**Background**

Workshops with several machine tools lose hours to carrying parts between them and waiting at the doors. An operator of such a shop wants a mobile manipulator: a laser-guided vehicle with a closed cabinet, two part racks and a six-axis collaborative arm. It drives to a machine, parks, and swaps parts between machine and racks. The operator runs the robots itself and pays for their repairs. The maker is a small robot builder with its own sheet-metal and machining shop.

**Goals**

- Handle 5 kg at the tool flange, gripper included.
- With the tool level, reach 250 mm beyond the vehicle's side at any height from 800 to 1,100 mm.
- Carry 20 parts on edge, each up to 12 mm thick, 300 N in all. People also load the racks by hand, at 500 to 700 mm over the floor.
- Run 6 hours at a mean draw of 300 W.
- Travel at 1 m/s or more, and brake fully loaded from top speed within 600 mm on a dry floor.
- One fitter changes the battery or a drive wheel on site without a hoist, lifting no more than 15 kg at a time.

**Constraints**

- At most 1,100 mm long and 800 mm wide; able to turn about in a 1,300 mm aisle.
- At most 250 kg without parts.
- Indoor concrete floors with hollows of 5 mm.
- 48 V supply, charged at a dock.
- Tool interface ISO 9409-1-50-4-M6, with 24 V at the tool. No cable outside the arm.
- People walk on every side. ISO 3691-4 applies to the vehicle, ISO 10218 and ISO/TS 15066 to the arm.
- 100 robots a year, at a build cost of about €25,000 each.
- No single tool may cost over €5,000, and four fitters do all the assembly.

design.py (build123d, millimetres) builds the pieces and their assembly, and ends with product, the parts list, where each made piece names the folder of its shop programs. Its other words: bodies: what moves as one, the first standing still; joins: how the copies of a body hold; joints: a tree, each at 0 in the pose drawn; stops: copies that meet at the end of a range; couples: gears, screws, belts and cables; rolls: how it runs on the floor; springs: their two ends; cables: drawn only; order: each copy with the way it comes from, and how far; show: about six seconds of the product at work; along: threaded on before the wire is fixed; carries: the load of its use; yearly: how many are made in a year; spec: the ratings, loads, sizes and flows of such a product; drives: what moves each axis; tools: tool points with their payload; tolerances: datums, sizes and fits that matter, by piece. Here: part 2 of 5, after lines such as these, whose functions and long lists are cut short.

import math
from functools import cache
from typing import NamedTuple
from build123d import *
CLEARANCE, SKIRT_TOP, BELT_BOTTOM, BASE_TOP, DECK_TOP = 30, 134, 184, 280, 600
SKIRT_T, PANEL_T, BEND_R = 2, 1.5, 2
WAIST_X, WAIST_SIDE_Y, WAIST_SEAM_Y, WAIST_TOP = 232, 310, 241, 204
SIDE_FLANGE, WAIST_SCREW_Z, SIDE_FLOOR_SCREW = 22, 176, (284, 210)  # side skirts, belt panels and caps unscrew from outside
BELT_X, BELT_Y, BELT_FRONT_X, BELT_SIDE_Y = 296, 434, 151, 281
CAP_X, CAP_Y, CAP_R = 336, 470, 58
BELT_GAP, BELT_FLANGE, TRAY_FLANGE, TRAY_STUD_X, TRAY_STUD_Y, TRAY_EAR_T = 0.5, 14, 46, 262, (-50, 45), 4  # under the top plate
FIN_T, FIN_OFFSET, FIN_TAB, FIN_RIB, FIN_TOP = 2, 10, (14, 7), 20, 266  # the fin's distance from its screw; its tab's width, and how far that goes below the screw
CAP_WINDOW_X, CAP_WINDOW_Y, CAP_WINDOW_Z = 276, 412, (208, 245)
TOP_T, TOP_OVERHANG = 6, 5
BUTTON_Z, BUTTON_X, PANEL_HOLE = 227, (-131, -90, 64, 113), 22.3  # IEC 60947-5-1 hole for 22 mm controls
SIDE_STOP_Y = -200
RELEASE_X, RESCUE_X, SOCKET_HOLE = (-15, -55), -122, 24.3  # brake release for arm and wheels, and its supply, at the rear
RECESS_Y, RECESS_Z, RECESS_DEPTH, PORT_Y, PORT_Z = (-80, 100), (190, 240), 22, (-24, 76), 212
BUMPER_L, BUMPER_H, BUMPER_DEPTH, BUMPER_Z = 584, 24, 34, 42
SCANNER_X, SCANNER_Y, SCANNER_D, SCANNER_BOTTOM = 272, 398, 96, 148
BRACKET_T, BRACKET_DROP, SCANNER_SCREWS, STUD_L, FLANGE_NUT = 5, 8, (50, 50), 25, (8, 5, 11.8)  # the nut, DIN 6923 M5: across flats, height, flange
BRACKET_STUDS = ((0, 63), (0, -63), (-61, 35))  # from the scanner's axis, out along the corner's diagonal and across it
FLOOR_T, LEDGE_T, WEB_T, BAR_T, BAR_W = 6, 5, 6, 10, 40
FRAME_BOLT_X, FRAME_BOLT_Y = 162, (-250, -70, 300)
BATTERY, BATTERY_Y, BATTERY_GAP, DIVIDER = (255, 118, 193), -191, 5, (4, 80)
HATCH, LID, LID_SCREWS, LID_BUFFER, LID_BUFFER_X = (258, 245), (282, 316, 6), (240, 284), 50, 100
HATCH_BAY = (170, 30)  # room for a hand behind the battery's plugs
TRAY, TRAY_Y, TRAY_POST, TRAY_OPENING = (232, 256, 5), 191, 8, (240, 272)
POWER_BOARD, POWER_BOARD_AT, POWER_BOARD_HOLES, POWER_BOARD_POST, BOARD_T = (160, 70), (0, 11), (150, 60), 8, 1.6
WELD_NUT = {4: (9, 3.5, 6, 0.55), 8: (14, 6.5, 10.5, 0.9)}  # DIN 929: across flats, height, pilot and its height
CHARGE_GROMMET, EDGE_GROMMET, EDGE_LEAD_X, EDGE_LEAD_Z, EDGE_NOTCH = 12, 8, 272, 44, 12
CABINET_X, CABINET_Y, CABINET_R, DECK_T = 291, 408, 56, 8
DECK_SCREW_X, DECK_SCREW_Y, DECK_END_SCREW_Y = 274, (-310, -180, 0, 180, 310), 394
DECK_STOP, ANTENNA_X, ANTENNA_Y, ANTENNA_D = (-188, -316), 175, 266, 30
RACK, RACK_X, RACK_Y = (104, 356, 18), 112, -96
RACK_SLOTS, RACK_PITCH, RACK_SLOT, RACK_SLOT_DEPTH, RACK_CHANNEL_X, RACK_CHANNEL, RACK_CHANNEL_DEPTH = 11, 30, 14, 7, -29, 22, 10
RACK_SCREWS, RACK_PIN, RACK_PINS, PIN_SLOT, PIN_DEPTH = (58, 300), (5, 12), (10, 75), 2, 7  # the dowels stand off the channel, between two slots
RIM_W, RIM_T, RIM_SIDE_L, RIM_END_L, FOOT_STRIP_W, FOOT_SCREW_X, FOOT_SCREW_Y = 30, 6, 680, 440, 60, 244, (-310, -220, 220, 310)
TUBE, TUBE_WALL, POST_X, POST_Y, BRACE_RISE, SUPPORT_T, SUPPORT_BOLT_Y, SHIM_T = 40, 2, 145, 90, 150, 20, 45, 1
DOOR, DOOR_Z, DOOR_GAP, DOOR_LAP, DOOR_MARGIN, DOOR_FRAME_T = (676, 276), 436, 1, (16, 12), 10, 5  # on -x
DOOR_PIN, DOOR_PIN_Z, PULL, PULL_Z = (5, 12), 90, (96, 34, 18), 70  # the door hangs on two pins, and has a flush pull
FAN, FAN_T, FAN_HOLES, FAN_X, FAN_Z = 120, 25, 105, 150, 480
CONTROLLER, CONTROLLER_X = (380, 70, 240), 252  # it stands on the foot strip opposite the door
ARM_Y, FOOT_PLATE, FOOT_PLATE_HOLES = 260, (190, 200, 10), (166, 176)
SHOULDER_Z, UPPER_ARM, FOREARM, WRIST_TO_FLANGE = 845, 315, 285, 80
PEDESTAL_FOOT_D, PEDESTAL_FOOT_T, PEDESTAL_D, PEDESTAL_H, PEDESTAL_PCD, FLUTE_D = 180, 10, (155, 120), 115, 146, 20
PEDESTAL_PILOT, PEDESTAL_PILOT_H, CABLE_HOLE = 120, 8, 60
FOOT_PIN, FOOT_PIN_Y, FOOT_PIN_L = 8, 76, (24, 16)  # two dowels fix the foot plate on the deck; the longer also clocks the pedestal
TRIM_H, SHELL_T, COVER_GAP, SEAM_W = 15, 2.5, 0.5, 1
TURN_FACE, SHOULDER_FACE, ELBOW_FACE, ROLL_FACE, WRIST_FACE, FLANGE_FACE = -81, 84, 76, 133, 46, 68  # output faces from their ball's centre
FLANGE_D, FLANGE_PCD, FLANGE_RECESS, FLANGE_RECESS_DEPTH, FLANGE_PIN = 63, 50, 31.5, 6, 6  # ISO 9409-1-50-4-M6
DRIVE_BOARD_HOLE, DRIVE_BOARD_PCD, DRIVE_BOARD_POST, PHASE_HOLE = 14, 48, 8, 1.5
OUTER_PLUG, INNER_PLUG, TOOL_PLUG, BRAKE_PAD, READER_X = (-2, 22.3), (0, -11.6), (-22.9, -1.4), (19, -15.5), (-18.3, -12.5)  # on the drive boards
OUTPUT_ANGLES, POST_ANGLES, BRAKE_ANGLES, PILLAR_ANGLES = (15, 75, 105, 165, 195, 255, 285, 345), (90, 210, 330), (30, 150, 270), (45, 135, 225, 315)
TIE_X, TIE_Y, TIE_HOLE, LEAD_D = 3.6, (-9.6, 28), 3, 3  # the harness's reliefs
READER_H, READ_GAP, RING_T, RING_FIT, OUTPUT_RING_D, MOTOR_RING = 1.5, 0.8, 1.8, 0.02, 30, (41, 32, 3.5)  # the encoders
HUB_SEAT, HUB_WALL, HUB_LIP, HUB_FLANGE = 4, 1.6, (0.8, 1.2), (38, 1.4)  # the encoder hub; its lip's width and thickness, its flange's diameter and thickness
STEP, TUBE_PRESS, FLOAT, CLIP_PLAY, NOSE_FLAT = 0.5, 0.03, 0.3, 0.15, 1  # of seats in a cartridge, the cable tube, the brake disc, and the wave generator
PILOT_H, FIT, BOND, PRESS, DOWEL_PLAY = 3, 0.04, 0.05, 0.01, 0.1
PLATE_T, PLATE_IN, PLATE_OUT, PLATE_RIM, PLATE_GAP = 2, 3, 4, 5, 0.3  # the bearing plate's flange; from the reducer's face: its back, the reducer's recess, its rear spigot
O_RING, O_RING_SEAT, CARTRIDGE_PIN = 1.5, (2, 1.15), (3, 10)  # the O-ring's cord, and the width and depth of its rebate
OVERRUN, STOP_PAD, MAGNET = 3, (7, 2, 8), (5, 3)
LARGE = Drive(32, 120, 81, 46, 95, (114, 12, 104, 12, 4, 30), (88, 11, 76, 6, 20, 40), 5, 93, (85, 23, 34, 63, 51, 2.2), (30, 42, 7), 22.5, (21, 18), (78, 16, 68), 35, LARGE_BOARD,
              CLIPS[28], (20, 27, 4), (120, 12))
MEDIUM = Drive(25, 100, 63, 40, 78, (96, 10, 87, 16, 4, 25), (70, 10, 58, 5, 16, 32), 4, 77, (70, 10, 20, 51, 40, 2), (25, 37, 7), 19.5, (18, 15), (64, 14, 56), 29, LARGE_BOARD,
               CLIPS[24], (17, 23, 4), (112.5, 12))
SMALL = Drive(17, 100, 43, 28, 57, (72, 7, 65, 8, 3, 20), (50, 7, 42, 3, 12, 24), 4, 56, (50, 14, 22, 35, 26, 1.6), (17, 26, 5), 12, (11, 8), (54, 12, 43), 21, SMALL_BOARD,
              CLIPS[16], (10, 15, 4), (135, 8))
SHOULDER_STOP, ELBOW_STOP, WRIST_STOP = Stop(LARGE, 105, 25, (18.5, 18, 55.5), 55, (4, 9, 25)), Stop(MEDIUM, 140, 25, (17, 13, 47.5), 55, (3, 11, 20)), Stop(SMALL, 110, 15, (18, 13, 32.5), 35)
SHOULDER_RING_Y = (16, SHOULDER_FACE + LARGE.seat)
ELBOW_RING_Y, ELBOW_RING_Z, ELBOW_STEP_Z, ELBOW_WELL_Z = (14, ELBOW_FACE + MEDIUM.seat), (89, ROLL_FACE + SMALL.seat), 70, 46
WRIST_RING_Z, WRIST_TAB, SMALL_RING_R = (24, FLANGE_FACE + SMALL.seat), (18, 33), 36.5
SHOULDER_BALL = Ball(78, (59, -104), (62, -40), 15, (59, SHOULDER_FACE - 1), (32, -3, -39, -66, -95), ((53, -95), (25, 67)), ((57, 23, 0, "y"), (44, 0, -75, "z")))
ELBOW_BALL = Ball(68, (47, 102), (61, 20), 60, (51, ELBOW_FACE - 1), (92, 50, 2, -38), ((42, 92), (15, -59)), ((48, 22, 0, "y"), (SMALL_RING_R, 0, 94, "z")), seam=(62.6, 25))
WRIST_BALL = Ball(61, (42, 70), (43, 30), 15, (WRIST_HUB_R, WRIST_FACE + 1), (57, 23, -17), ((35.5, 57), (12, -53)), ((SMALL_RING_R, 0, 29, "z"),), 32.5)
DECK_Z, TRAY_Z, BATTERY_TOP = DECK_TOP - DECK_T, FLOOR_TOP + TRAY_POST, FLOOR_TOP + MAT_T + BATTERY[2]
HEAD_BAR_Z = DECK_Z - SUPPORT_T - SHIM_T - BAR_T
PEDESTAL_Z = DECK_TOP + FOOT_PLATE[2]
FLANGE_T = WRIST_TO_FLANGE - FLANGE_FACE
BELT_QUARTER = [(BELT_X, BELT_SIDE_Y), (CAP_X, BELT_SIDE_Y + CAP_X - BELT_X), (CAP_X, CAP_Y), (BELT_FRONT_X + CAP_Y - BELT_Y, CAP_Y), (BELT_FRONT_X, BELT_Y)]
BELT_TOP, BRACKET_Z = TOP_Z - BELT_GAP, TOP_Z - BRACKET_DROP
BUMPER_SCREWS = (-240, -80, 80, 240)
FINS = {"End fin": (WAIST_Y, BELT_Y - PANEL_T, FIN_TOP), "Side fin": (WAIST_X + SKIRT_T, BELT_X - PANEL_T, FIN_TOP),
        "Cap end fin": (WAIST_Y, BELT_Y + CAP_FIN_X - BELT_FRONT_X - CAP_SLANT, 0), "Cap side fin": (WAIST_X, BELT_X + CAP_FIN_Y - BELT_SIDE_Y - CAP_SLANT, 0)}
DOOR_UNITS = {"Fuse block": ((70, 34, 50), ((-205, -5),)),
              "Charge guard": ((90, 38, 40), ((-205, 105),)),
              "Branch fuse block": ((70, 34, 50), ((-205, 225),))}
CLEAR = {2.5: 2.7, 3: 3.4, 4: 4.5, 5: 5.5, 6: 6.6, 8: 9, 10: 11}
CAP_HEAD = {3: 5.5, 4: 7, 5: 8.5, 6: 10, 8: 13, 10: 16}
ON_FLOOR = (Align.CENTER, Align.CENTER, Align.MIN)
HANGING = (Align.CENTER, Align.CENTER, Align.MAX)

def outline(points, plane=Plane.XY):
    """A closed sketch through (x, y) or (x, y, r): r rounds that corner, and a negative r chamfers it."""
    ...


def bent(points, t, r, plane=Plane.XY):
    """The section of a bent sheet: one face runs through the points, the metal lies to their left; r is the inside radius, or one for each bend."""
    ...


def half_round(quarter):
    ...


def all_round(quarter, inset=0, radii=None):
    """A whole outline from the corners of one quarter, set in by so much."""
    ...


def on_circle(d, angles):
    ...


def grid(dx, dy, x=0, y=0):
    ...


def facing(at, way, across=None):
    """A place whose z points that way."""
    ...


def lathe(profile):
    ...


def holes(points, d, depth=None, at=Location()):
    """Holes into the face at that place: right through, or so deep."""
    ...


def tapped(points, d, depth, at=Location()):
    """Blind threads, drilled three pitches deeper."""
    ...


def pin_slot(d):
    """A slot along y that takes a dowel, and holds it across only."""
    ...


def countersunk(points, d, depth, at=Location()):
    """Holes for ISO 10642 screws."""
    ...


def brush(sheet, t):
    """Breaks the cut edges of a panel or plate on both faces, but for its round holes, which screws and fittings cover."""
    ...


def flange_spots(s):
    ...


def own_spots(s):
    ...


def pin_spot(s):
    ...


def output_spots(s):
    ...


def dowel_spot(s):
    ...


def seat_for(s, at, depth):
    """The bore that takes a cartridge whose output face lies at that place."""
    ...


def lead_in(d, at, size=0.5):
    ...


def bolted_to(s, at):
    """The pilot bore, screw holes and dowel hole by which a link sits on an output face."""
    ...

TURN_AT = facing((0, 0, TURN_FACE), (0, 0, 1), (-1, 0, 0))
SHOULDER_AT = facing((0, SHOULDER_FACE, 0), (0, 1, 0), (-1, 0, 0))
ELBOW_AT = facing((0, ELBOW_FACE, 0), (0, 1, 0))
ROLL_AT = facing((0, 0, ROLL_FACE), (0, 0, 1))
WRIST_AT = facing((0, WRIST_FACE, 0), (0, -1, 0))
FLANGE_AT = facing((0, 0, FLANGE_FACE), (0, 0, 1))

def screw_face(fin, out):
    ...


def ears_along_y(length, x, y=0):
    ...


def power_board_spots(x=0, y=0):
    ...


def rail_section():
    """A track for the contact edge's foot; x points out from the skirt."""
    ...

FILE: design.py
@cache
def make_bumper_rail():
    with BuildPart() as rail:
        extrude(outline(rail_section(), Plane.YZ), BUMPER_L / 2, both=True)
        holes([(x, 0) for x in BUMPER_SCREWS], CLEAR[4], 2, facing((0, 2, 0), (0, 1, 0)))
        with BuildSketch(Plane.XZ):  # the edge's lead leaves its trailing end, and comes home in this open notch without passing a screw
            with Locations((BUMPER_L / 2, EDGE_LEAD_Z - BUMPER_Z)):
                SlotCenterToCenter(BUMPER_L - 2 * EDGE_LEAD_X, EDGE_NOTCH)
        extrude(amount=-2, mode=Mode.SUBTRACT)
    return rail.part


@cache
def make_contact_edge():
    h = BUMPER_H / 2
    side = [(4.6, h - 2.2), (8.1, h - 2.2), (8.1, 5.3), (9.9, 5.3), (9.9, h - 1), (18, h - 1), (19, h - 3), (21, h - 1), (BUMPER_DEPTH, h - 1, 5)]
    with BuildPart() as edge:
        extrude(outline(side + [(p[0], -p[1], *p[2:]) for p in side[::-1]], Plane.YZ), BUMPER_L / 2, both=True)
        with BuildSketch(Plane.YZ):
            with Locations((25, 0)):
                RectangleRounded(12, 12, 4)
        extrude(amount=BUMPER_L / 2 - 3, both=True, mode=Mode.SUBTRACT)
    return edge.part


def foot_strip_spots():
    return [(x, y) for x in (-FOOT_SCREW_X, FOOT_SCREW_X) for y in FOOT_SCREW_Y]


def frame_spots():
    return [(x, y) for x in (-FRAME_BOLT_X, FRAME_BOLT_X) for y in FRAME_BOLT_Y]


def door_unit_spots():
    return [p for (length, _, _), (spot,) in DOOR_UNITS.values() for p in ears_along_y(length, *spot)]


@cache
def make_top_plate():
    with BuildPart() as plate:
        extrude(outline(all_round(BELT_QUARTER, -TOP_OVERHANG, (5, 5, CAP_R + TOP_OVERHANG, 5, 5))), TOP_T)
        with BuildSketch():  # ways to the electronics and the battery
            with Locations((0, TRAY_Y)):
                RectangleRounded(*TRAY_OPENING, 8)
            with Locations((0, BATTERY_Y)):
                RectangleRounded(*HATCH, 8)
            with Locations((0, BATTERY_Y + HATCH[1] / 2)):
                RectangleRounded(HATCH_BAY[0], 2 * HATCH_BAY[1], 8)
        extrude(amount=TOP_T, mode=Mode.SUBTRACT)
        holes(frame_spots(), CLEAR[10])  # these and the threads lie under the cabinet
        holes(power_board_spots(*POWER_BOARD_AT), 3)
        holes(door_unit_spots(), 4)
        holes(foot_strip_spots() + grid(*LID_SCREWS, 0, BATTERY_Y), 6)
    return plate.part


@cache
def make_fin(name):
    """Welded into a belt panel or a cap. Only its tab comes down below the belt, flat on the waist, where it is out of the scanners' view."""
    wall, panel, top = FINS[name]
    depth, web, low, high, (width, below) = panel - wall, -FIN_OFFSET - FIN_T / 2, BELT_BOTTOM + 1, WAIST_TOP - 1, FIN_TAB
    edge, end, foot = web + FIN_T + BEND_R + 1, web + FIN_T + BEND_R + 1 + width, WAIST_SCREW_Z - below
    with BuildPart() as fin:
        extrude(bent([(web, depth), (web, 0), (end, 0)], FIN_T, BEND_R, Plane.XY.offset(low)), high - low)
        extrude(outline([(edge, low), (edge, foot, 3), (end, foot, 3), (end, low)], Plane.XZ), -FIN_T)
        if top:
            extrude(outline([(depth, high), (depth, top), (depth - FIN_RIB, top, -10), (depth - FIN_RIB, high)], Plane.YZ.offset(web)), FIN_T)
        holes([(0, 0)], CLEAR[4] + 1, FIN_T, screw_face(Location(), FIN_T))
    return fin.part


def belt_panel(half, wall, flange=BELT_FLANGE):
    """A panel on the +y side of the origin, whose flange slides under the top plate."""
    with BuildPart() as panel:
        extrude(bent([(wall, BELT_BOTTOM), (wall, BELT_TOP), (wall - flange, BELT_TOP)], PANEL_T, BEND_R, Plane.YZ), half - BELT_GAP, both=True)
    return panel.part


@cache
def make_rear_belt(brushed=True):
    face = facing((0, BELT_Y, BUTTON_Z), (0, 1, 0))
    with BuildPart() as panel:
        add(belt_panel(BELT_FRONT_X, BELT_Y))
        holes([(x, 0) for x in RELEASE_X], PANEL_HOLE, PANEL_T, face)
        holes([(RESCUE_X, 0)], SOCKET_HOLE, PANEL_T, face)
        if brushed:
            brush(panel, PANEL_T)
    return panel.part


@cache
def make_front_belt(brushed=True):
    with BuildPart() as panel:
        add(belt_panel(BELT_FRONT_X, BELT_Y))
        holes([(-x, 0) for x in BUTTON_X], PANEL_HOLE, PANEL_T, facing((0, BELT_Y, BUTTON_Z), (0, 1, 0)))
        if brushed:
            brush(panel, PANEL_T)
    return panel.part


@cache
def make_plain_belt(brushed=True):
    with BuildPart() as panel:
        add(belt_panel(BELT_SIDE_Y, BELT_X))
        if brushed:
            brush(panel, PANEL_T)
    return panel.part


@cache
def make_control_belt(brushed=True):
    with BuildPart() as panel:
        add(belt_panel(BELT_SIDE_Y, BELT_X, TRAY_FLANGE))
        holes([(-y, TRAY_STUD_X) for y in TRAY_STUD_Y], 4, PANEL_T, Pos(0, 0, BELT_TOP))  # for the port tray's studs
        holes([(-SIDE_STOP_Y, 0)], PANEL_HOLE, PANEL_T, facing((0, BELT_X, BUTTON_Z), (0, 1, 0)))
        with BuildSketch(Plane.XZ.offset(-BELT_X)):
            with Locations((-sum(RECESS_Y) / 2, sum(RECESS_Z) / 2)):
                RectangleRounded(RECESS_Y[1] - RECESS_Y[0], RECESS_Z[1] - RECESS_Z[0], 2)
        extrude(amount=PANEL_T, mode=Mode.SUBTRACT)
        if brushed:
            brush(panel, PANEL_T)
    return panel.part


@cache
def make_port_tray():
    """The recess behind the side panel; x = 0 is the panel's back."""
    (y0, y1), (z0, z1), depth, top = RECESS_Y, RECESS_Z, RECESS_DEPTH - PANEL_T, BELT_TOP - PANEL_T
    ear, under = TRAY_STUD_X - BELT_X + PANEL_T, top - TRAY_EAR_T
    with BuildPart() as tray:
        extrude(outline([(0, z0 - 3), (0, z1 + 3), (-depth, z1 + 3), (-depth, top), (ear - 9, top), (ear - 9, under), (-depth - 3, under, 2), (-depth - 3, z0 - 3)], Plane.XZ.offset(3 - y0)), y0 - y1 - 6)
        with Locations((0, (y0 + y1) / 2, (z0 + z1) / 2)):
            Box(2 * depth, y1 - y0, z1 - z0, mode=Mode.SUBTRACT)
        holes([(y, PORT_Z) for y in PORT_Y], SOCKET_HOLE, 3, Plane.YZ.offset(-depth).location)
        holes([(ear, y) for y in TRAY_STUD_Y], CLEAR[4], TRAY_EAR_T, Pos(0, 0, top))
    return tray.part


@cache
def make_corner_cap():
    """For the corner on +x and +y."""
    with BuildPart() as cap:
        extrude(bent(BELT_QUARTER, PANEL_T, (BEND_R, CAP_R - PANEL_T, BEND_R), Plane.XY.offset(BELT_BOTTOM)), BELT_TOP - BELT_BOTTOM)
    return cap.part


@cache
def make_plain_cap():
    with BuildPart() as cap:
        add(mirror(make_corner_cap(), Plane.YZ, mode=Mode.PRIVATE))
    return cap.part


@cache
def make_scanner_cap():
    with BuildPart() as cap:
        add(make_corner_cap())
        with Locations((CAP_WINDOW_X, CAP_WINDOW_Y, CAP_WINDOW_Z[0])):
            Box(80, 80, CAP_WINDOW_Z[1] - CAP_WINDOW_Z[0], align=(Align.MIN,) * 3, mode=Mode.SUBTRACT)
    return cap.part


def scanner_spots():
    """The scanner's screws, as they lie in its bracket."""
    return on_circle(math.hypot(*SCANNER_SCREWS), range(0, 360, 90))


@cache
def make_scanner_bracket():
    """Hangs between the nuts of three studs, by which the scanner is levelled, and slides off them along x. Its origin lies on the scanner's axis."""
    (_, side), _, (back, aside) = BRACKET_STUDS
    rim = FLANGE_NUT[2] / 2 + 4
    with BuildPart() as bracket:
        with BuildSketch():
            add(outline([(46, -14, 8), (46, 14, 8), (rim + 2, side + rim, 6), (-rim, side + rim, 3), (-rim, aside + rim, 3), (back - rim, aside + rim, 3), (back - rim, aside - rim, 3),
                         (-46, -8, 8), (-rim, -aside - rim, 8), (-rim, -side - rim, 3), (rim + 2, -side - rim, 6)]))
            with Locations(*((x - rim, y) for x, y in BRACKET_STUDS)):
                SlotCenterToCenter(2 * rim, CLEAR[5], mode=Mode.SUBTRACT)
        extrude(amount=-BRACKET_T)
        countersunk(scanner_spots(), 5, BRACKET_T, Location())
    return bracket.part


SCANNER_BODY_H = BRACKET_Z - BRACKET_T - BELT_BOTTOM - 6


@cache
def make_scanner_body():
    """It hangs from z = 0."""
    with BuildPart() as body:
        with BuildSketch():
            RectangleRounded(84, 84, 26)
        extrude(amount=-SCANNER_BODY_H)
        holes(grid(*SCANNER_SCREWS), 5, 9)
    return body.part


@cache
def make_scanner_window():
    top, low = -SCANNER_BODY_H, SCANNER_BOTTOM - BRACKET_Z + BRACKET_T
    with BuildPart() as window:
        revolve(lathe([(0, top), (36, top), (40, low + 20), (SCANNER_D / 2, low + 14, 3), (SCANNER_D / 2, low, 5), (0, low)]), Axis.Z)
    return window.part


@cache
def make_control_body(collar, high, deep):
    """The fixed part of a 22 mm control: collar on z = 0, thread and contacts behind."""
    with BuildPart() as body:
        revolve(lathe([(0, -deep), (10.5, -deep), (10.5, -13), (11, -13), (11, 0), (collar / 2, 0), (collar / 2, high, -1.5), (9.6, high), (9.6, 1), (0, 1)]), Axis.Z)
    return body.part


@cache
def make_button_cap(high):
    with BuildPart() as cap:
        revolve(lathe([(0, 1), (9.5, 1), (9.5, high, 1), (0, high)]), Axis.Z)
    return cap.part


@cache
def make_stop_head():
    with BuildPart() as head:
        revolve(lathe([(0, 6), (9.5, 6), (9.5, 13.5), (14.5, 13.5), (14.5, 18), (20, 20.5), (20, 27, 3), (10, 29), (0, 29)]), Axis.Z)
    return head.part


@cache
def make_socket():
    """A panel socket under its rubber cap."""
    with BuildPart() as socket:
        with BuildSketch():
            RectangleRounded(30, 34, 4)
        extrude(amount=3)
        Cylinder(13, 9, align=ON_FLOOR)
        Cylinder(12, 24, align=HANGING)
    return socket.part


@cache
def make_antenna():
    with BuildPart() as antenna:
        revolve(lathe([(0, 2.5), (ANTENNA_D / 2, 2.5, 2), (ANTENNA_D / 2, 0), (8, 0), (8, -18), (0, -18)]), Axis.Z)
    return antenna.part


@cache
def make_tool_socket():
    with BuildPart() as socket:
        revolve(lathe([(3, 2), (6, 2, -0.5), (6, 0), (4, 0), (4, -12), (0, -12), (0, -3), (3, -3)]), Axis.Z)
    return socket.part


# ======== Cabinet

def fan_places():
    return [facing((x, CABINET_Y - PANEL_T, FAN_Z), (0, -1, 0)) for x in (-FAN_X, FAN_X)]


@cache
def make_cabinet_shell(brushed=True):
    """One strip, rolled at the corners and welded at the rear."""
    x, y, gap = CABINET_X, CABINET_Y, 0.25
    with BuildPart() as shell:
        extrude(bent([(-gap, y), (-x, y), (-x, -y), (x, -y), (x, y), (gap, y)], PANEL_T, CABINET_R - PANEL_T, Plane.XY.offset(BASE_TOP)), DECK_Z - BASE_TOP)
        with BuildSketch(Plane.XZ.offset(-y)):  # fan grilles and air inlets
            with Locations((-FAN_X, FAN_Z), (FAN_X, FAN_Z)):
                for k in range(-4, 5):
                    with Locations((0, 11 * k)):
                        SlotOverall(2 * round(math.sqrt(56 ** 2 - (11 * k) ** 2)), 6)
                with GridLocations(FAN_HOLES, FAN_HOLES, 2, 2):
                    Circle(CLEAR[4] / 2)
            with Locations((-FAN_X, BASE_TOP + 60), (FAN_X, BASE_TOP + 60)), GridLocations(0, 11, 1, 6):
                SlotOverall(FAN, 6)
        extrude(amount=PANEL_T, mode=Mode.SUBTRACT)
        with BuildSketch(DOOR_AT):
            RectangleRounded(*DOOR, 10)
        extrude(amount=-PANEL_T, mode=Mode.SUBTRACT)
        if brushed:
            brush(shell, PANEL_T)
    return shell.part


DOOR_AT = facing((-CABINET_X, 0, DOOR_Z), (-1, 0, 0))


def door_spots():
    return [p for along in (200, DOOR[0] - 40) for p in grid(along, DOOR[1] - DOOR_LAP[1] - DOOR_GAP)]


def door_pins():
    """As seen from outside, where y points down."""
    return half_round([((DOOR[0] - DOOR_LAP[0] - DOOR_GAP) / 2, -DOOR_PIN_Z)])


@cache
def make_service_door(brushed=True):
    """Lies flush in the cabinet's side."""
    with BuildPart() as door:
        with BuildSketch():
            RectangleRounded(DOOR[0] - 2 * DOOR_GAP, DOOR[1] - 2 * DOOR_GAP, 10 - DOOR_GAP)
            with Locations(*door_pins()):
                SlotOverall(DOOR_PIN[0] + 2, DOOR_PIN[0] + 0.4, mode=Mode.SUBTRACT)
            with Locations((0, -PULL_Z)):
                RectangleRounded(PULL[0] + 0.4, PULL[1] + 0.4, 4.2, mode=Mode.SUBTRACT)
        extrude(amount=PANEL_T)
        holes(door_spots(), CLEAR[4])
        if brushed:
            brush(door, PANEL_T)
    return door.part


@cache
def make_door_pull():
    """A flush pull whose rim lies on z = 0; two barbs snap in behind the door."""
    (length, width, deep), wall = PULL, 1.5
    with BuildPart() as pull:
        with BuildSketch():
            RectangleRounded(length + 10, width + 10, 6)
        extrude(amount=wall)
        with BuildSketch():
            RectangleRounded(length, width, 4)
        extrude(amount=-deep)
        for side in (-1, 1):
            extrude(outline([(side * width / 2, -PANEL_T), (side * (width / 2 + 0.8), -PANEL_T), (side * width / 2, -PANEL_T - 5)], Plane.YZ), 10, both=True)
        with BuildSketch(Plane.XY.offset(wall)):
            RectangleRounded(length - 2 * wall, width - 2 * wall, 4 - wall)
        extrude(amount=-deep, mode=Mode.SUBTRACT)
    return pull.part


@cache
def make_door_frame():
    with BuildPart() as frame:
        with BuildSketch():
            RectangleRounded(DOOR[0] + 2 * DOOR_MARGIN, DOOR[1] + 2 * DOOR_MARGIN, 5)
            RectangleRounded(DOOR[0] - 2 * DOOR_LAP[0], DOOR[1] - 2 * DOOR_LAP[1], 10, mode=Mode.SUBTRACT)
        extrude(amount=DOOR_FRAME_T)
        holes(door_spots(), 4)
        holes(door_pins(), DOOR_PIN[0])
    return frame.part


def strip(length, width, spots, d):
    """A flat bar along y whose edge on +x is welded to the shell."""
    with BuildPart() as bar:
        Box(width, length, RIM_T, align=(Align.MAX, Align.CENTER, Align.MIN))
        holes(spots, d)
    return bar.part


@cache
def make_side_rim():
    return strip(RIM_SIDE_L, RIM_W, [(DECK_SCREW_X - CABINET_X + PANEL_T, y) for y in DECK_SCREW_Y], 6)


@cache
def make_end_rim():
    return strip(RIM_END_L, RIM_W, [(DECK_END_SCREW_Y - CABINET_Y + PANEL_T, 0)], 6)


@cache
def make_foot_strip():
    """Either one takes the arm's controller."""
    with BuildPart() as bar:
        add(strip(RIM_SIDE_L, FOOT_STRIP_W, [(FOOT_SCREW_X - CABINET_X + PANEL_T, y) for y in FOOT_SCREW_Y], CLEAR[6]))
        holes(ears_along_y(CONTROLLER[0], CONTROLLER_X - CABINET_X + PANEL_T), 4)
    return bar.part


@cache
def make_foot_bar():
    inner, outer, front, rear = POST_X - TUBE / 2 - 5 - FRAME_BOLT_X, 18, FRAME_BOLT_Y[0] - 25, ARM_Y + POST_Y + TUBE / 2 + 6
    with BuildPart() as bar:
        extrude(outline([(inner, -30, 5), (-18, -30, 5), (-18, front, 5), (outer, front, 5), (outer, rear, 5), (inner, rear, 5)]), BAR_T / 2, both=True)
        holes([(0, y) for y in FRAME_BOLT_Y], CLEAR[10])
    return bar.part


def square_tube(length):
    with BuildSketch() as section:
        RectangleRounded(TUBE, TUBE, 2 * TUBE_WALL)
        RectangleRounded(TUBE - 2 * TUBE_WALL, TUBE - 2 * TUBE_WALL, TUBE_WALL, mode=Mode.SUBTRACT)
    return extrude(section.sketch, length / 2, both=True, mode=Mode.PRIVATE)


POST_L, CROSS_TUBE_L, BRACE_L = HEAD_BAR_Z - BASE_TOP - BAR_T, 2 * POST_X - TUBE, BRACE_RISE * math.sqrt(2)


@cache
def make_frame_tube(length):
    with BuildPart() as tube:
        add(square_tube(length))
    return tube.part


@cache
def make_brace():
    with BuildPart() as brace:
        add(square_tube(BRACE_L + 2 * TUBE))
        for side in (-1, 1):
            split(bisect_by=Plane((0, 0, side * BRACE_L / 2), z_dir=(0, 1, side)), keep=Keep.BOTTOM)
    return brace.part


@cache
def make_head_bar():
    with BuildPart() as bar:
        Box(TUBE + 10, 2 * POST_Y + TUBE + 10, BAR_T, align=ON_FLOOR)
        holes([(0, -SUPPORT_BOLT_Y), (0, SUPPORT_BOLT_Y)], 8)
    return bar.part


@cache
def make_head_shim():
    """Chosen at assembly, so that the frame meets the deck."""
    with BuildPart() as shim:
        Box(TUBE + 10, 2 * POST_Y + TUBE, SHIM_T, align=ON_FLOOR)
        holes([(0, -SUPPORT_BOLT_Y), (0, SUPPORT_BOLT_Y)], CLEAR[8])
    return shim.part


def support_spots():
    return grid(2 * POST_X, 2 * SUPPORT_BOLT_Y)


@cache
def make_support_plate():
    """Takes the arm's bolts under the deck."""
    with BuildPart() as plate:
        with BuildSketch():
            RectangleRounded(2 * POST_X + TUBE + 10, 2 * POST_Y + TUBE, 10)
        extrude(amount=-SUPPORT_T)
        holes([(0, 0)], CABLE_HOLE)
        holes([(-ANTENNA_X, ANTENNA_Y - ARM_Y), (ANTENNA_X, ANTENNA_Y - ARM_Y)], 30)
        holes(pedestal_spots(), 8)
        holes(support_spots(), CLEAR[8])
        holes(support_spots(), 15, 9)
    return plate.part


def deck_spots():
    return [(x, y) for x in (-DECK_SCREW_X, DECK_SCREW_X) for y in DECK_SCREW_Y] + [(0, -DECK_END_SCREW_Y), (0, DECK_END_SCREW_Y)]


def rack_spots(x=0, y=0):
    return grid(*RACK_SCREWS, x, y)


def rack_pin_spots(x=0, y=0):
    return [(x + RACK_PINS[0], y + k * RACK_PINS[1]) for k in (1, -1)]


def foot_pin_spots(y=0):
    return [(0, y + k * FOOT_PIN_Y) for k in (1, -1)]


@cache
def make_deck():
    with BuildPart() as deck:
        with BuildSketch():
            RectangleRounded(2 * CABINET_X, 2 * CABINET_Y, CABINET_R)
        extrude(amount=-DECK_T)
        countersunk(deck_spots(), 6, DECK_T, Location())
        holes([(-ANTENNA_X, ANTENNA_Y), (ANTENNA_X, ANTENNA_Y)], 16.3)
        holes([DECK_STOP], PANEL_HOLE)
        holes([DECK_STOP], 36, DECK_T - 4, Pos(0, 0, -4))  # for the button's nut
        holes([(0, 0)], CABLE_HOLE, at=Pos(0, ARM_Y))  # these and the threads are covered
        holes(pedestal_spots(), CLEAR[8], at=Pos(0, ARM_Y))
        holes(grid(*FOOT_PLATE_HOLES, 0, ARM_Y), 6)
        holes(foot_pin_spots(ARM_Y), FOOT_PIN)
        holes(rack_spots(-RACK_X, RACK_Y) + rack_spots(RACK_X, RACK_Y), 4)
        holes(rack_pin_spots(-RACK_X, RACK_Y) + rack_pin_spots(RACK_X, RACK_Y), RACK_PIN[0])
    return deck.part


def rack_slots():
    return [(k - (RACK_SLOTS - 1) / 2) * RACK_PITCH for k in range(RACK_SLOTS)]


@cache
def make_rack():
    width, length, high = RACK
    half, floor = RACK_SLOT / 2, high - RACK_SLOT_DEPTH
    with BuildPart() as rack:
        Box(width, length, high, align=ON_FLOOR)
        for y in rack_slots():
            extrude(outline([(y - half, floor), (y + half, floor), (y + half, high - 2), (y + half + 2, high), (y - half - 2, high), (y - half, high - 2)], Plane.YZ), width, both=True, mode=Mode.SUBTRACT)
        with Locations((RACK_CHANNEL_X, 0, high)):
            Box(RACK_CHANNEL, length, RACK_CHANNEL_DEPTH, align=HANGING, mode=Mode.SUBTRACT)
        holes(rack_spots(), CLEAR[4])
        holes(rack_spots(), 8, high - 4, Pos(0, 0, high))
        near, far = rack_pin_spots()  # a hole and a slot for the dowels, since acetal grows more than the deck
        holes([near], RACK_PIN[0] + DOWEL_PLAY, PIN_DEPTH, Pos(0, 0, PIN_DEPTH))
        extrude(Pos(*far) * pin_slot(RACK_PIN[0] + DOWEL_PLAY), PIN_DEPTH, mode=Mode.SUBTRACT)
    return rack.part


@cache
def make_fan_frame():
    with BuildPart() as frame:
        with BuildSketch():
            RectangleRounded(FAN, FAN, 6)
            Circle(FAN / 2 - 2, mode=Mode.SUBTRACT)
        extrude(amount=FAN_T)
        Cylinder(21, 3, align=ON_FLOOR)
        Box(FAN - 2, 5, 3, align=ON_FLOOR)
        Box(5, FAN - 2, 3, align=ON_FLOOR)
        Cylinder(3, 20, align=ON_FLOOR)
        holes(grid(FAN_HOLES, FAN_HOLES), 4.3)
    return frame.part


@cache
def make_fan_impeller():
    with BuildPart() as impeller:
        with Locations((0, 0, 4)):
            Cylinder(21, 19, align=ON_FLOOR)
        for k in range(7):
            with Locations(Rot(0, 0, k * 360 / 7) * Pos(37, 0, 13.5) * Rot(35, 0, 0)):
                Box(36, 26, 1.2)
        holes([(0, 0)], 6.05, 16, Pos(0, 0, 20))
    return impeller.part


# ======== Standard fasteners

def socket_screw(d, length, head, key, sunk):
    """A screw from the profile of its head; its shank points to -z."""
    with BuildPart() as screw:
        revolve(lathe([(0, -length), (d / 2, -length, -0.1 * d), *head, (0, head[-1][1])]), Axis.Z)
        with BuildSketch(Plane.XY.offset(head[-1][1])):
            RegularPolygon(key / 2, 6, major_radius=False)
        extrude(amount=-sunk, mode=Mode.SUBTRACT)
    return screw.part


@cache
def make_cap_screw(d, length):
    r = CAP_HEAD[d] / 2
    return socket_screw(d, length, [(d / 2, 0), (r, 0), (r, d, -0.1 * d)], {3: 2.5, 4: 3, 5: 4, 6: 5, 8: 6, 10: 8}[d], 0.55 * d)


@cache
def make_button_screw(d, length):
    r, high = 0.95 * d, 0.55 * d
    return socket_screw(d, length, [(d / 2, 0), (r, 0), (r, 0.15 * high), (0.75 * r, 0.7 * high), (0.42 * r, high)], 0.6 * d, 0.35 * d)


@cache
def make_flat_screw(d, length):
    return socket_screw(d, length, [(d / 2, -0.62 * d), (1.12 * d, 0)], 0.63 * d, 0.4 * d)


@cache
def make_pan_screw(d, length):
    r = 2.75 if d == 2.9 else d
    return socket_screw(d, length, [(d / 2, 0), (r, 0), (r, 0.4 * d), (0.62 * r, 0.83 * d)], 0.6 * d, 0.45 * d)


@cache
def make_weld_nut(d):
    """DIN 929; it stands on z = 0."""
    flats, high, pilot, pilot_high = WELD_NUT[d]
    with BuildPart() as nut:
        with BuildSketch():
            RegularPolygon(flats / 2, 6, major_radius=False)
        extrude(amount=high)
        Cylinder(pilot / 2 - 0.1, pilot_high, align=HANGING)
        Hole(d / 2)
    return nut.part


@cache
def make_lock_nut():
    """ISO 10511 M4; it stands on z = 0."""
    with BuildPart() as nut:
        with BuildSketch():
            RegularPolygon(3.5, 6, major_radius=False)
        extrude(amount=3.2)
        Cylinder(3.3, 5, align=ON_FLOOR)
        Hole(2)
    return nut.part


@cache
def make_flange_nut():
    """DIN 6923 M5; it stands on z = 0."""
    flats, high, flange = FLANGE_NUT
    with BuildPart() as nut:
        with BuildSketch():
            RegularPolygon(flats / 2, 6, major_radius=False)
        extrude(amount=high)
        revolve(lathe([(0, 0), (flange / 2, 0), (flange / 2, 1), (flats / 2 - 0.2, 1.8), (0, 1.8)]), Axis.Z)
        Hole(2.5)
    return nut.part


@cache
def make_stud(d, length, flange=0):
    """A clinch stud, or with a flange a weld stud; it stands on z = 0."""
    with BuildPart() as stud:
        revolve(lathe([(0, 0), (d / 2, 0), (d / 2, length, -0.11 * d), (0, length)]), Axis.Z)
        if flange:
            Cylinder(flange / 2, 1, align=ON_FLOOR)
    return stud.part


@cache
def make_dowel(d, length):
    with BuildPart() as dowel:
        revolve(lathe([(0, 0), (d / 2, 0, -0.12 * d), (d / 2, length, -0.12 * d), (0, length)]), Axis.Z)
    return dowel.part


@cache
def make_magnet():
    with BuildPart() as magnet:
        Cylinder(MAGNET[0] / 2, MAGNET[1], align=ON_FLOOR)
    return magnet.part


@cache
def make_standoff(d, length, stud):
    """Hexagon standoff, male and female; it stands on z = 0."""
    with BuildPart() as standoff:
        with BuildSketch():
            RegularPolygon({2.5: 4.5, 3: 5.5, 5: 8}[d] / 2, 6, major_radius=False)
        extrude(amount=length)
        Cylinder(d / 2, stud, align=HANGING)
        holes([(0, 0)], d, length * 0.75, Pos(0, 0, length))
    return standoff.part


# ======== Joint cartridges

@cache
def make_motor_housing(s):
    """A cup for the stator; its floor carries the rear bearing and the brake. The bearing plate's spigot doesn't reach the floor of its recess."""
    od, stack, rim = s.motor[0], s.motor[1], s.motor[5]
    top, recess, shoulder, room = s.joint_face, -s.length - PLATE_RIM - STEP, s.stack_top - stack, od / 2 - rim + 0.5
    with BuildPart() as housing:
        revolve(lathe([(s.plate_d / 2, top, -0.5), (s.flange[0] / 2, top, -0.5), (s.flange[0] / 2, s.seat, -0.5), (s.barrel_d / 2, s.seat), (s.barrel_d / 2, s.back, -1),
                       (s.bearing[1] / 2, s.back, -0.3), (s.bearing[1] / 2, s.floor, -0.3), (room, s.floor), (room, shoulder), ((od + BOND) / 2, shoulder),
                       ((od + BOND) / 2, recess, -0.3), (s.plate_d / 2, recess)]), Axis.Z)
        holes(flange_spots(s), CLEAR[s.flange[4]])
        holes(own_spots(s), 3)
        holes(pin_spot(s), CARTRIDGE_PIN[0])
        holes(brake_spots(s), 3, s.bearing[2], Pos(0, 0, s.floor))
        holes([(s.lead_r, 0)], 5, s.bearing[2], Pos(0, 0, s.floor))  # motor leads
    return housing.part

@cache
def make_bearing_plate(s):
    """Its flange is clamped between reducer and motor housing, and alone locates it along the axis. Its front spigot, a light press fit in the reducer,
    and the front bearing's seat are ground in one holding, so that the wave generator runs within 0.02 of the circular spline's axis."""
    face, front, back, rim = -s.length, PLATE_OUT - PLATE_GAP - s.length, -PLATE_IN - s.length, -PLATE_RIM - s.length
    spigot, rear, r, seal, rebate = (s.plate_d + PRESS) / 2, (s.plate_d - FIT / 2) / 2, s.flange[0] / 2, s.plate_d / 2 - O_RING_SEAT[0], o_ring_z(s) - O_RING_SEAT[1] / 2
    lip, bore, seat, hollow = s.bearing[1] / 2 - 1.5, (s.bearing[1] - PRESS) / 2, front_bearing_z(s) + s.bearing[2], s.motor[0] / 2 - 0.5
    with BuildPart() as plate:
        revolve(lathe([(lip, front, -0.3), (seal, front), (seal, rebate), (spigot, rebate, -0.3), (spigot, face), (r, face, -0.3), (r, s.joint_face, -0.3), (rear, s.joint_face),
                       (rear, rim, -0.5), (hollow, rim), (hollow, back), (bore, back, -0.3), (bore, seat), (lip, seat)]), Axis.Z)
        holes(flange_spots(s), CLEAR[s.flange[4]])
        holes(own_spots(s) + pin_spot(s), CLEAR[3])
    return plate.part


def o_ring_z(s):
    return PLATE_OUT - s.length - O_RING_SEAT[1] / 2


def front_bearing_z(s):
    return 5 - PLATE_IN - s.length - s.bearing[2]


@cache
def make_rotor_shaft(s):
    """Hollow. The wave generator is pressed on its nose, the encoder hub on its rear stub; flats drive the wave generator and the brake disc."""
    bore, nose, stub, seat, rotor = s.shaft_bore / 2, s.nose_d / 2, s.stub_d / 2, s.seat_d / 2, (s.motor[4] - FIT) / 2
    front, end, bearing, collar = s.wave[0], s.shaft_end, front_bearing_z(s), s.stack_top - s.motor[1]
    groove, wall, width = s.clip.groove[0] / 2, front - s.clip.groove[2], s.clip.groove[1]
    with BuildPart() as shaft:
        revolve(lathe([(bore, front, -0.3), (nose, front, -0.3), (nose, wall), (groove, wall), (groove, wall - width), (nose, wall - width), (nose, s.wave[1] - 0.5),
                       (seat, s.wave[1] - 1.5), (seat, bearing), (seat + 1.3, bearing), (seat + 1.3, s.stack_top + 1),
                       (rotor, s.stack_top + 1, -0.5), (rotor, collar), (rotor + 1.5, collar), (rotor + 1.5, collar - 2), (seat + 1.3, collar - 2), (seat + 1.3, s.floor),
                       (seat, s.floor), (seat, s.back), (stub, s.back - 0.5), (stub, end, -0.3), (bore, end, -0.3)]), Axis.Z)
        for flat, z0, z1 in ((s.nose_flat, s.wave[1] - 0.5, front), (s.flat, end, s.back - 1)):
            with Locations((flat, 0, z0)):
                Box(2, s.stub_d, z1 - z0, align=(Align.MIN, Align.CENTER, Align.MIN), mode=Mode.SUBTRACT)
    return shaft.part


@cache
def make_cable_tube(s):
    """Pressed into the output, with which it turns. It shields the harness from the rotor. Its journal floats in a ball bearing, and carries the output encoder's ring."""
    r, bore, end, seat, journal = s.tube[0] / 2, s.tube[1] / 2, s.tube_end, (s.tube[0] + STEP) / 2, s.journal_d / 2
    with BuildPart() as tube:
        revolve(lathe([(bore, PILOT_H, -0.5), (r + 2, PILOT_H, -0.3), (r + 2, PILOT_H - 2), (seat, PILOT_H - 2), (seat, ring_end(s)), (r, ring_end(s) - 1),
                       (r, s.shaft_end + 1), (journal, s.shaft_end + 0.5), (journal, end, -0.3), (bore, end)]), Axis.Z)
    return tube.part


@cache
def make_encoder_hub(s):
    """Pressed on the shaft's end. Inside it holds the cable tube's ball bearing, between its lip and the shaft; outside, the motor encoder's ring."""
    bore, race, r, top = (s.stub_d - PRESS) / 2, (s.tube_bearing[1] - PRESS) / 2, s.stub_d / 2 + HUB_WALL, s.shaft_end + HUB_SEAT
    lip, spigot, flange, face = s.tube_bearing[1] / 2 - HUB_LIP[0], (MOTOR_RING[1] - RING_FIT) / 2, HUB_FLANGE[0] / 2, s.track + MOTOR_RING[2]
    with BuildPart() as hub:
        revolve(lathe([(bore, top, -0.3), (r, top, -0.3), (r, face + HUB_FLANGE[1]), (flange, face + HUB_FLANGE[1]), (flange, face), (spigot, face), (spigot, s.hub_back, -0.3),
                       (lip, s.hub_back), (lip, s.tube_bearing_z), (race, s.tube_bearing_z), (race, s.shaft_end, -0.2), (bore, s.shaft_end)]), Axis.Z)
    return hub.part


@cache
def make_drive_board(card):
    with BuildPart() as board:
        Cylinder(card.d / 2, BOARD_T, align=ON_FLOOR)
        if card.flat:
            split(bisect_by=Plane.XZ.offset(-card.flat))
        holes([(0, 0)], DRIVE_BOARD_HOLE)
        holes(on_circle(DRIVE_BOARD_PCD, [-a for a in POST_ANGLES]), CLEAR[2.5])
        holes(card.phase_spots, PHASE_HOLE)
        holes([(x, y) for x in (-TIE_X, TIE_X) for y in TIE_Y[:card.ties]], TIE_HOLE)
    return board.part


@cache
def make_harness_tie():
    """Passes through the drive board, whose underside is z = 0, and holds the harness in front of its plug."""
    half, top = TIE_X + 0.5, BOARD_T + 5.9
    with BuildPart() as tie:
        with BuildSketch(Plane.XZ):
            add(outline([(-half, -1, 1), (half, -1, 1), (half, top, 4), (-half, top, 4)]))
            add(outline([(1 - half, 0), (half - 1, 0), (half - 1, top - 1, 3), (1 - half, top - 1, 3)]), mode=Mode.SUBTRACT)
        extrude(amount=1.25, both=True)
        with Locations((-half - 1, 0.6, BOARD_T + 0.5)):
            Box(3.6, 3.7, 4, align=ON_FLOOR)
    return tie.part


@cache
def make_harness_strap():
    """Goes round a small brake, and holds the harness against it on the way to the outer plug."""
    r, x = SMALL.brake[0] / 2, OUTER_PLUG[0]
    with BuildPart() as strap:
        with BuildSketch():
            for wall, mode in ((1, Mode.ADD), (0, Mode.SUBTRACT)):
                Circle(r + wall, mode=mode)
                with Locations((x, -SMALL.barrel_d / 2)):
                    RectangleRounded(8 + 2 * wall, 6 + 2 * wall, 1 + wall, mode=mode)
        extrude(amount=1.25, both=True)
        with Locations((0, r + 2.2)):
            Box(4, 3.6, 3.7)
    return strap.part


def flatted(d, flat):
    """The hole in what a rotor shaft drives by a flat."""
    with BuildSketch() as hole:
        Circle(d / 2)
        with Locations((flat + BOND / 2, 0)):
            Rectangle(5, d, align=(Align.MIN, Align.CENTER), mode=Mode.SUBTRACT)
    return hole.sketch


def ring_end(s):
    return -s.output[1] - round(s.size / 5.2, 1)


@cache
def make_reducer_housing(s):
    """Circular spline and the outer ring of the crossed roller bearing."""
    front, flange, race, teeth = -s.output[1] - 0.2, s.flange[1] - s.length, s.output[0] / 2 - 4.9, s.pitch_d / 2 + 0.1
    with BuildPart() as housing:
        revolve(lathe([(race, front), (s.body_d / 2, front, -0.5), (s.body_d / 2, flange), (s.flange[0] / 2, flange, -0.5), (s.flange[0] / 2, -s.length, -0.5),
                       (s.plate_d / 2, -s.length, -0.5), (s.plate_d / 2, PLATE_OUT - s.length), (teeth, PLATE_OUT - s.length), (teeth, s.wave[0]), (teeth + 2, s.wave[0]),
                       (teeth + 2, ring_end(s) + 0.1), (race, ring_end(s) + 0.1)]), Axis.Z)
        holes(flange_spots(s), CLEAR[s.flange[4]])
        holes(own_spots(s), CLEAR[3])
        holes(own_spots(s), CAP_HEAD[3] + 0.3, flange - s.own_heads, Pos(0, 0, flange))
        holes(pin_spot(s), CARTRIDGE_PIN[0] + DOWEL_PLAY)
    return housing.part


@cache
def make_reducer_output(s):
    """Output flange, inner ring of the crossed roller bearing, and flexspline; a collar inside carries the V-ring."""
    (d, t, _, thread, _, pilot), bore, cup, ring = s.output, (s.tube[0] + STEP - TUBE_PRESS) / 2, s.pitch_d / 2, ring_end(s)
    collar = [(s.clip.room - 1, ring - 1), (s.clip.room - 1, s.wave[0] + 1.2), (s.clip.room - 2.5, s.wave[0] + 1.2), (s.clip.room - 2.5, ring - 1)]
    with BuildPart() as output:
        revolve(lathe([(bore + 1.9, PILOT_H), (pilot / 2, PILOT_H, -0.5), (pilot / 2, 0), (d / 2, 0, -0.5), (d / 2, -t), (d / 2 - 5, -t), (d / 2 - 5, ring), (cup, ring), (cup, s.wave[1]),
                       (cup - 0.8, s.wave[1]), (cup - 0.8, ring - 1), *collar, (bore, ring - 1), (bore, PILOT_H - 2, -0.5), (bore + 1.9, PILOT_H - 2)]), Axis.Z)
        holes(output_spots(s), thread, t - 0.5)
        holes(dowel_spot(s), thread, thread)
    return output.part


@cache
def make_wave_generator(s):
    """Its thrust goes into the front bearing both ways: toward the motor by its hub, into the flexspline by the circlip in its recess."""
    hub, stop, r, recess = s.bearing[0] / 2, front_bearing_z(s) + s.bearing[2], s.pitch_d / 2 - 0.9, s.wave[0] - s.clip.depth
    with BuildPart() as wave:
        revolve(lathe([(5, recess), (s.clip.room, recess), (s.clip.room, s.wave[0]), (r, s.wave[0]), (r, s.wave[1], -0.5), (hub + 1.3, s.wave[1]), (hub + 1.3, stop), (hub + 0.1, stop, -0.3),
                       (hub + 0.1, s.wave[1]), (5, s.wave[1])]), Axis.Z)
        extrude(flatted(s.clip.d, s.nose_flat), -s.length, mode=Mode.SUBTRACT)
    return wave.part


@cache
def make_reducer_seal(s):
    """A V-ring that keeps the grease out of the hollow shaft; it is drawn as it is before it is stretched over its collar and its lip is pressed on the wave generator."""
    bore, lip, face, back = s.clip.room - 1.3, s.clip.room + 2.2, s.wave[0], ring_end(s) - 1
    with BuildPart() as seal:
        revolve(lathe([(bore, back), (bore + 2.5, back), (bore + 3, face + 2.4), (bore + 1.2, face + 2), (lip + 0.3, face - 0.3), (lip - 0.4, face - 1), (bore, face + 1.8)]), Axis.Z)
    return seal.part


@cache
def make_stator(s):
    od, stack, _, gap_d, _, _ = s.motor
    with BuildPart() as stator:
        revolve(lathe([(gap_d / 2, s.stack_top), (od / 2, s.stack_top, -0.3), (od / 2, s.stack_top - stack, -0.3), (gap_d / 2, s.stack_top - stack)]), Axis.Z)
        with Locations((0, 0, s.stack_top - stack / 2)), PolarLocations((od + gap_d) / 4, 18):
            Box((od - gap_d) / 2 - 5, gap_d / 12, stack, mode=Mode.SUBTRACT)
    return stator.part


@cache
def make_windings(s):
    od, stack, length, gap_d, _, rim = s.motor
    with BuildPart() as windings:
        with Locations((0, 0, s.stack_top - stack / 2)):
            Cylinder(od / 2 - rim, length)
            Cylinder(gap_d / 2 + 0.5, length, mode=Mode.SUBTRACT)
            Cylinder(od / 2, stack, mode=Mode.SUBTRACT)
            with PolarLocations((od + gap_d) / 4, 18):
                Box((od - gap_d) / 2 - 5, gap_d / 12, stack)
    return windings.part


@cache
def make_rotor(s):
    _, stack, _, gap_d, bore, _ = s.motor
    with BuildPart() as rotor:
        revolve(lathe([(bore / 2, s.stack_top, -0.3), (gap_d / 2 - 0.6, s.stack_top), (gap_d / 2 - 0.6, s.stack_top - stack), (bore / 2, s.stack_top - stack, -0.3)]), Axis.Z)
    return rotor.part


@cache
def make_bearing_ring(size, outer):
    """The row of balls is drawn with the inner ring."""
    bore, od, width = size
    seat, race, play = (od if outer else bore) / 2, bore / 2 + (od - bore) * 0.16, 0.03 * outer
    crown = race + min(2, 0.2 * (od - bore)) + play
    balls = [(race + play, 0.7 * width + play), (crown, 0.7 * width + play), (crown, 0.3 * width - play), (race + play, 0.3 * width - play)]
    with BuildPart() as ring:
        revolve(lathe([(race + play, 0), (seat, 0, -0.3), (seat, width, -0.3), (race + play, width), *balls]), Axis.Z)
    return ring.part


@cache
def make_wave_washer(s):
    """Drawn as a flat ring of its fitted height"""
    with BuildPart() as washer:
        Cylinder(s.bearing[1] / 2 - 0.2, 0.7, align=HANGING)
        Hole(s.bearing[1] / 2 - 2.5)
    return washer.part


@cache
def make_o_ring(s):
    with BuildPart() as ring:
        Torus(s.plate_d / 2 - O_RING_SEAT[0] + O_RING / 2, O_RING / 2)
    return ring.part


def brake_spots(s):
    return on_circle(s.brake[2], BRAKE_ANGLES)


@cache
def make_brake_body(s):
    """Coil, springs, armature and counter plate; the notch lets the motor's leads past."""
    r, bore, disc, recess = s.brake[0] / 2, s.stub_d / 2 + 2.2, s.lead_r - 3.5, s.bearing[1] / 2
    with BuildPart() as brake:
        revolve(lathe([(bore, s.back - 0.7), (recess, s.back - 0.7), (recess, s.back), (r, s.back, -0.5), (r, s.brake_back, -0.5), (bore, s.brake_back),
                       (bore, s.back - 5.1), (disc, s.back - 5.1), (disc, s.back - 2.9), (bore, s.back - 2.9)]), Axis.Z)
        rear = facing((0, 0, s.brake_back), (0, 0, -1))
        holes(brake_spots(s), CLEAR[3])
        holes([(x, -y) for x, y in brake_spots(s)], 6, s.brake[1] - 8, rear)
        holes(on_circle(DRIVE_BOARD_PCD, [-a for a in POST_ANGLES]), 2.5, 6.8, rear)
        with Locations((s.lead_r - 3, 0, s.back)):
            Box(r, 10, s.brake[1], align=(Align.MIN, Align.CENTER, Align.MAX), mode=Mode.SUBTRACT)
    return brake.part


@cache
def make_brake_disc(s):
    """It floats on the shaft's flat, between the end of that and the encoder hub."""
    front, rear = s.back - 1 - FLOAT, s.shaft_end + HUB_SEAT + FLOAT
    with BuildPart() as disc:
        with Locations((0, 0, s.back - 4)):
            Cylinder(s.lead_r - 4, 2)
        with Locations((0, 0, rear)):
            Cylinder(s.stub_d / 2 + 1.8, front - rear, align=ON_FLOOR)
        extrude(flatted(s.stub_d + BOND, s.flat), s.brake_back, mode=Mode.SUBTRACT)
    return disc.part


@cache
def make_output_encoder_ring(s):
    """A cup that is pushed over the cable tube's journal until its floor meets the tube's end."""
    bore, seat, back, top = s.tube[1] / 2, (s.journal_d + RING_FIT) / 2, s.track + RING_T, s.tube_bearing_z - 2 * FLOAT
    with BuildPart() as ring:
        revolve(lathe([(bore, s.track, 0.7), (OUTPUT_RING_D / 2, s.track), (OUTPUT_RING_D / 2, back), (seat + 1, back), (seat + 1, top), (seat, top, -0.3), (seat, s.tube_end), (bore, s.tube_end)]), Axis.Z)
    return ring.part


@cache
def make_encoder_reader():
    with BuildPart() as reader:
        Box(4, 4, READER_H, align=HANGING)
    return reader.part


def ring_piece(inner, outer, angle, half):
    with BuildSketch() as piece:
        Circle(outer)
        Circle(inner, mode=Mode.SUBTRACT)
        add(outline([(0, 0), *on_circle(4 * outer, [angle + k * half for k in (-1, 0, 1)])]), mode=Mode.INTERSECT)
    return piece.sketch


def stop_sector(stop):
    return ring_piece(*stop.radii, 270, stop.half)


def stop_lug(stop):
    return ring_piece(stop.radii[0], stop.lug[2], 90, stop.lug[0])


@cache
def make_stop_sector(stop):
    with BuildPart() as sector:
        extrude(stop_sector(stop), stop.height)
        holes(stop.screws, CLEAR[stop.drive.flange[4]])
    return sector.part


@cache
def make_stop_lug(stop):
    with BuildPart() as lug:
        extrude(stop_lug(stop), stop.lug[1])
        holes(stop.lug_screws, CLEAR[4])
    return lug.part


@cache
def make_stop_pad():
    with BuildPart() as pad:
        Box(*STOP_PAD, align=HANGING)
    return pad.part


# ======== Arm: pedestal, housings, shells, links

@cache
def make_foot_plate():
    with BuildPart() as plate:
        with BuildSketch():
            RectangleRounded(*FOOT_PLATE[:2], 6)
        extrude(amount=FOOT_PLATE[2])
        holes([(0, 0)], PEDESTAL_PILOT + FIT)
        lead_in(PEDESTAL_PILOT + FIT, Pos(0, 0, FOOT_PLATE[2]))
        holes(pedestal_spots(), CLEAR[8])
        holes(foot_pin_spots(), FOOT_PIN)
        countersunk(grid(*FOOT_PLATE_HOLES), 6, FOOT_PLATE[2], Pos(0, 0, FOOT_PLATE[2]))
    return plate.part


def pedestal_spots():
    return on_circle(PEDESTAL_PCD, range(0, 360, 60))


@cache
def make_pedestal():
    s, foot, top = LARGE, PEDESTAL_FOOT_D / 2, PEDESTAL_H
    seat, pilot = SHOULDER_Z + TURN_FACE + s.seat - PEDESTAL_Z, PEDESTAL_PILOT / 2
    bore, lip = (s.barrel_d + FIT) / 2, s.flange[0] / 2 + 0.3
    with BuildPart() as pedestal:
        revolve(lathe([(pilot - 5, -PEDESTAL_PILOT_H), (pilot, -PEDESTAL_PILOT_H, -0.5), (pilot, 0), (foot, 0, -0.5), (foot, PEDESTAL_FOOT_T, -2), (PEDESTAL_D[0] / 2, PEDESTAL_FOOT_T),
                       (PEDESTAL_D[1] / 2, top, -0.8), (lip, top), (lip, seat), (bore, seat, -0.5), (bore, seat - 18), (pilot - 5, seat - 26)]), Axis.Z)
        holes(pedestal_spots(), FLUTE_D, top - PEDESTAL_FOOT_T, Pos(0, 0, top))
        holes(pedestal_spots(), CLEAR[8])
        tapped(flange_spots(s), s.flange[4], 13, Pos(0, 0, seat))
        extrude(Pos(0, FOOT_PIN_Y) * pin_slot(FOOT_PIN + FIT), PIN_DEPTH, mode=Mode.SUBTRACT)  # it fits one way only
    return pedestal.part


@cache
def make_trim_ring():
    bore, r = (LARGE.flange[0] + 2 * BOND) / 2, PEDESTAL_D[1] / 2
    with BuildPart() as ring:
        revolve(lathe([(bore, 0, -0.3), (r, 0, -0.8), (r, TRIM_H, -0.8), (bore, TRIM_H, -0.3)]), Axis.Z)
    return ring.part


def anchor_place(anchor):
    radius, y, z, _ = anchor
    return facing((-radius, y, z), (-1, 0, 0))


def keyhole(r, half, end, blend=10):
    """A ring's outline with a straight leg of that half width, which ends at y = end."""
    with BuildSketch() as shape:
        Circle(r)
        with Locations((0, end / 2)):
            Rectangle(2 * half, abs(end))
        fillet([v for v in shape.vertices() if abs(abs(v.X) - half) < 0.01 and abs(math.hypot(v.X, v.Y) - r) < 0.01], blend)
    return shape.sketch


def shoulder_foot():
    r, y = LARGE.output[0] / 2, SHOULDER_RING_Y[1]
    return outline([(r, -r, r), (r, y), (20, r + 2, 10), (-20, r + 2, 10), (-r, y), (-r, -r, r)])


@cache
def make_shoulder_housing():
    """Stands on the base turn's output, and holds the shoulder's cartridge."""
    s, (y0, y1) = LARGE, SHOULDER_RING_Y
    with BuildPart() as housing:
        extrude(Plane.XY.offset(TURN_FACE) * shoulder_foot(), s.grip)
        extrude(Plane.XZ.offset(-y1) * keyhole(s.flange[0] / 2, s.output[0] / 2, TURN_FACE), y1 - y0)
        seat_for(s, SHOULDER_AT, y1 - y0)
        holes(flange_spots(s), s.flange[4], y1 - y0, SHOULDER_AT * Pos(0, 0, s.seat))
        holes([(0, 0)], 30, s.grip, TURN_AT * Rot(180, 0, 0))
        holes([(0, 0)], s.output[5] + FIT, PILOT_H + 1, TURN_AT * Rot(180, 0, 0))
        lead_in(s.output[5] + FIT, TURN_AT * Rot(180, 0, 0))
        holes(output_spots(s), CLEAR[s.output[3]], s.grip, TURN_AT * Rot(180, 0, 0))
        holes(dowel_spot(s), s.output[3] + DOWEL_PLAY, s.grip, TURN_AT * Rot(180, 0, 0))
        tapped([(0, 0)], 3, 6.5, anchor_place(SHOULDER_BALL.anchors[0]))
        tapped([(0, 0)], 3, 6.5, anchor_place(SHOULDER_BALL.anchors[1]))
    return housing.part


@cache
def make_elbow_housing():
    """Holds the cartridges of the elbow and the forearm roll."""
    (y0, y1), (z0, z1) = ELBOW_RING_Y, ELBOW_RING_Z
    with BuildPart() as housing:
        with Locations((0, 0, ELBOW_STEP_Z)):
            Cylinder(SMALL_RING_R, z1 - ELBOW_STEP_Z, align=ON_FLOOR)
        with Locations((0, y0, z0)):
            Box(100, 100, 100, align=(Align.CENTER, Align.MAX, Align.MAX), mode=Mode.SUBTRACT)
        extrude(Plane.XZ.offset(-y1) * keyhole(MEDIUM.flange[0] / 2, SMALL_RING_R, ELBOW_STEP_Z), y1 - y0)
        seat_for(MEDIUM, ELBOW_AT, y1 - y0)
        holes(flange_spots(MEDIUM), MEDIUM.flange[4], y1 - y0, ELBOW_AT * Pos(0, 0, MEDIUM.seat))
        seat_for(SMALL, ROLL_AT, z1 - ELBOW_WELL_Z)
        tapped(flange_spots(SMALL), SMALL.flange[4], 11, ROLL_AT * Pos(0, 0, SMALL.seat))
        for anchor in ELBOW_BALL.anchors:
            tapped([(0, 0)], 3, 6.5, anchor_place(anchor))
    return housing.part


def wrist_cheek():
    """The outline of the cheek that sits on the wrist pitch's output."""
    r, (half, top) = SMALL.output[0] / 2 + 1, WRIST_TAB
    return outline([(r, -r, r), (r, 9, 10), (half, 21, 8), (half, top), (-half, top), (-half, 21, 8), (-r, 9, 10), (-r, -r, r)])


@cache
def make_wrist_housing():
    """Sits on the wrist pitch's output, and holds the flange roll's cartridge."""
    s, (z0, z1), (half, top) = SMALL, WRIST_RING_Z, WRIST_TAB
    with BuildPart() as housing:
        with Locations((0, 0, z0)):
            Cylinder(SMALL_RING_R, z1 - z0, align=ON_FLOOR)
        extrude(Plane.XY.offset(z0) * keyhole(SMALL_RING_R, half, WRIST_FACE, 7), top - z0)
        extrude(Plane.XZ.offset(-WRIST_FACE) * wrist_cheek(), s.grip)
        seat_for(s, FLANGE_AT, z1 - z0)
        holes(flange_spots(s), s.flange[4], z1 - z0, FLANGE_AT * Pos(0, 0, s.seat))
        bolted_to(s, WRIST_AT)
        extrude(WRIST_AT * stop_lug(WRIST_STOP), -WRIST_STOP.lug[1])
        tapped([(0, 0)], 3, 6.5, anchor_place(WRIST_BALL.anchors[0]))
    return housing.part


@cache
def make_tool_flange():
    s, r, top = SMALL, FLANGE_D / 2, Pos(0, 0, FLANGE_T)
    pilot, recess, floor = (s.output[5] + FIT) / 2, FLANGE_RECESS / 2, FLANGE_T - FLANGE_RECESS_DEPTH
    with BuildPart() as flange:
        revolve(lathe([(pilot, 0, -0.5), (r, 0, -0.5), (r, FLANGE_T, -1), (recess, FLANGE_T, -0.5), (recess, floor), (0, floor), (0, PILOT_H + 0.5), (pilot, PILOT_H + 0.5)]), Axis.Z)
        holes(on_circle(FLANGE_PCD, PILLAR_ANGLES), 6)
        holes([(FLANGE_PCD / 2, 0)], FLANGE_PIN, 7, top)
        holes(output_spots(s), CLEAR[3])
        holes(output_spots(s), 6, FLANGE_T - s.grip, top)
        holes(dowel_spot(s), s.output[3] + DOWEL_PLAY)
    return flange.part
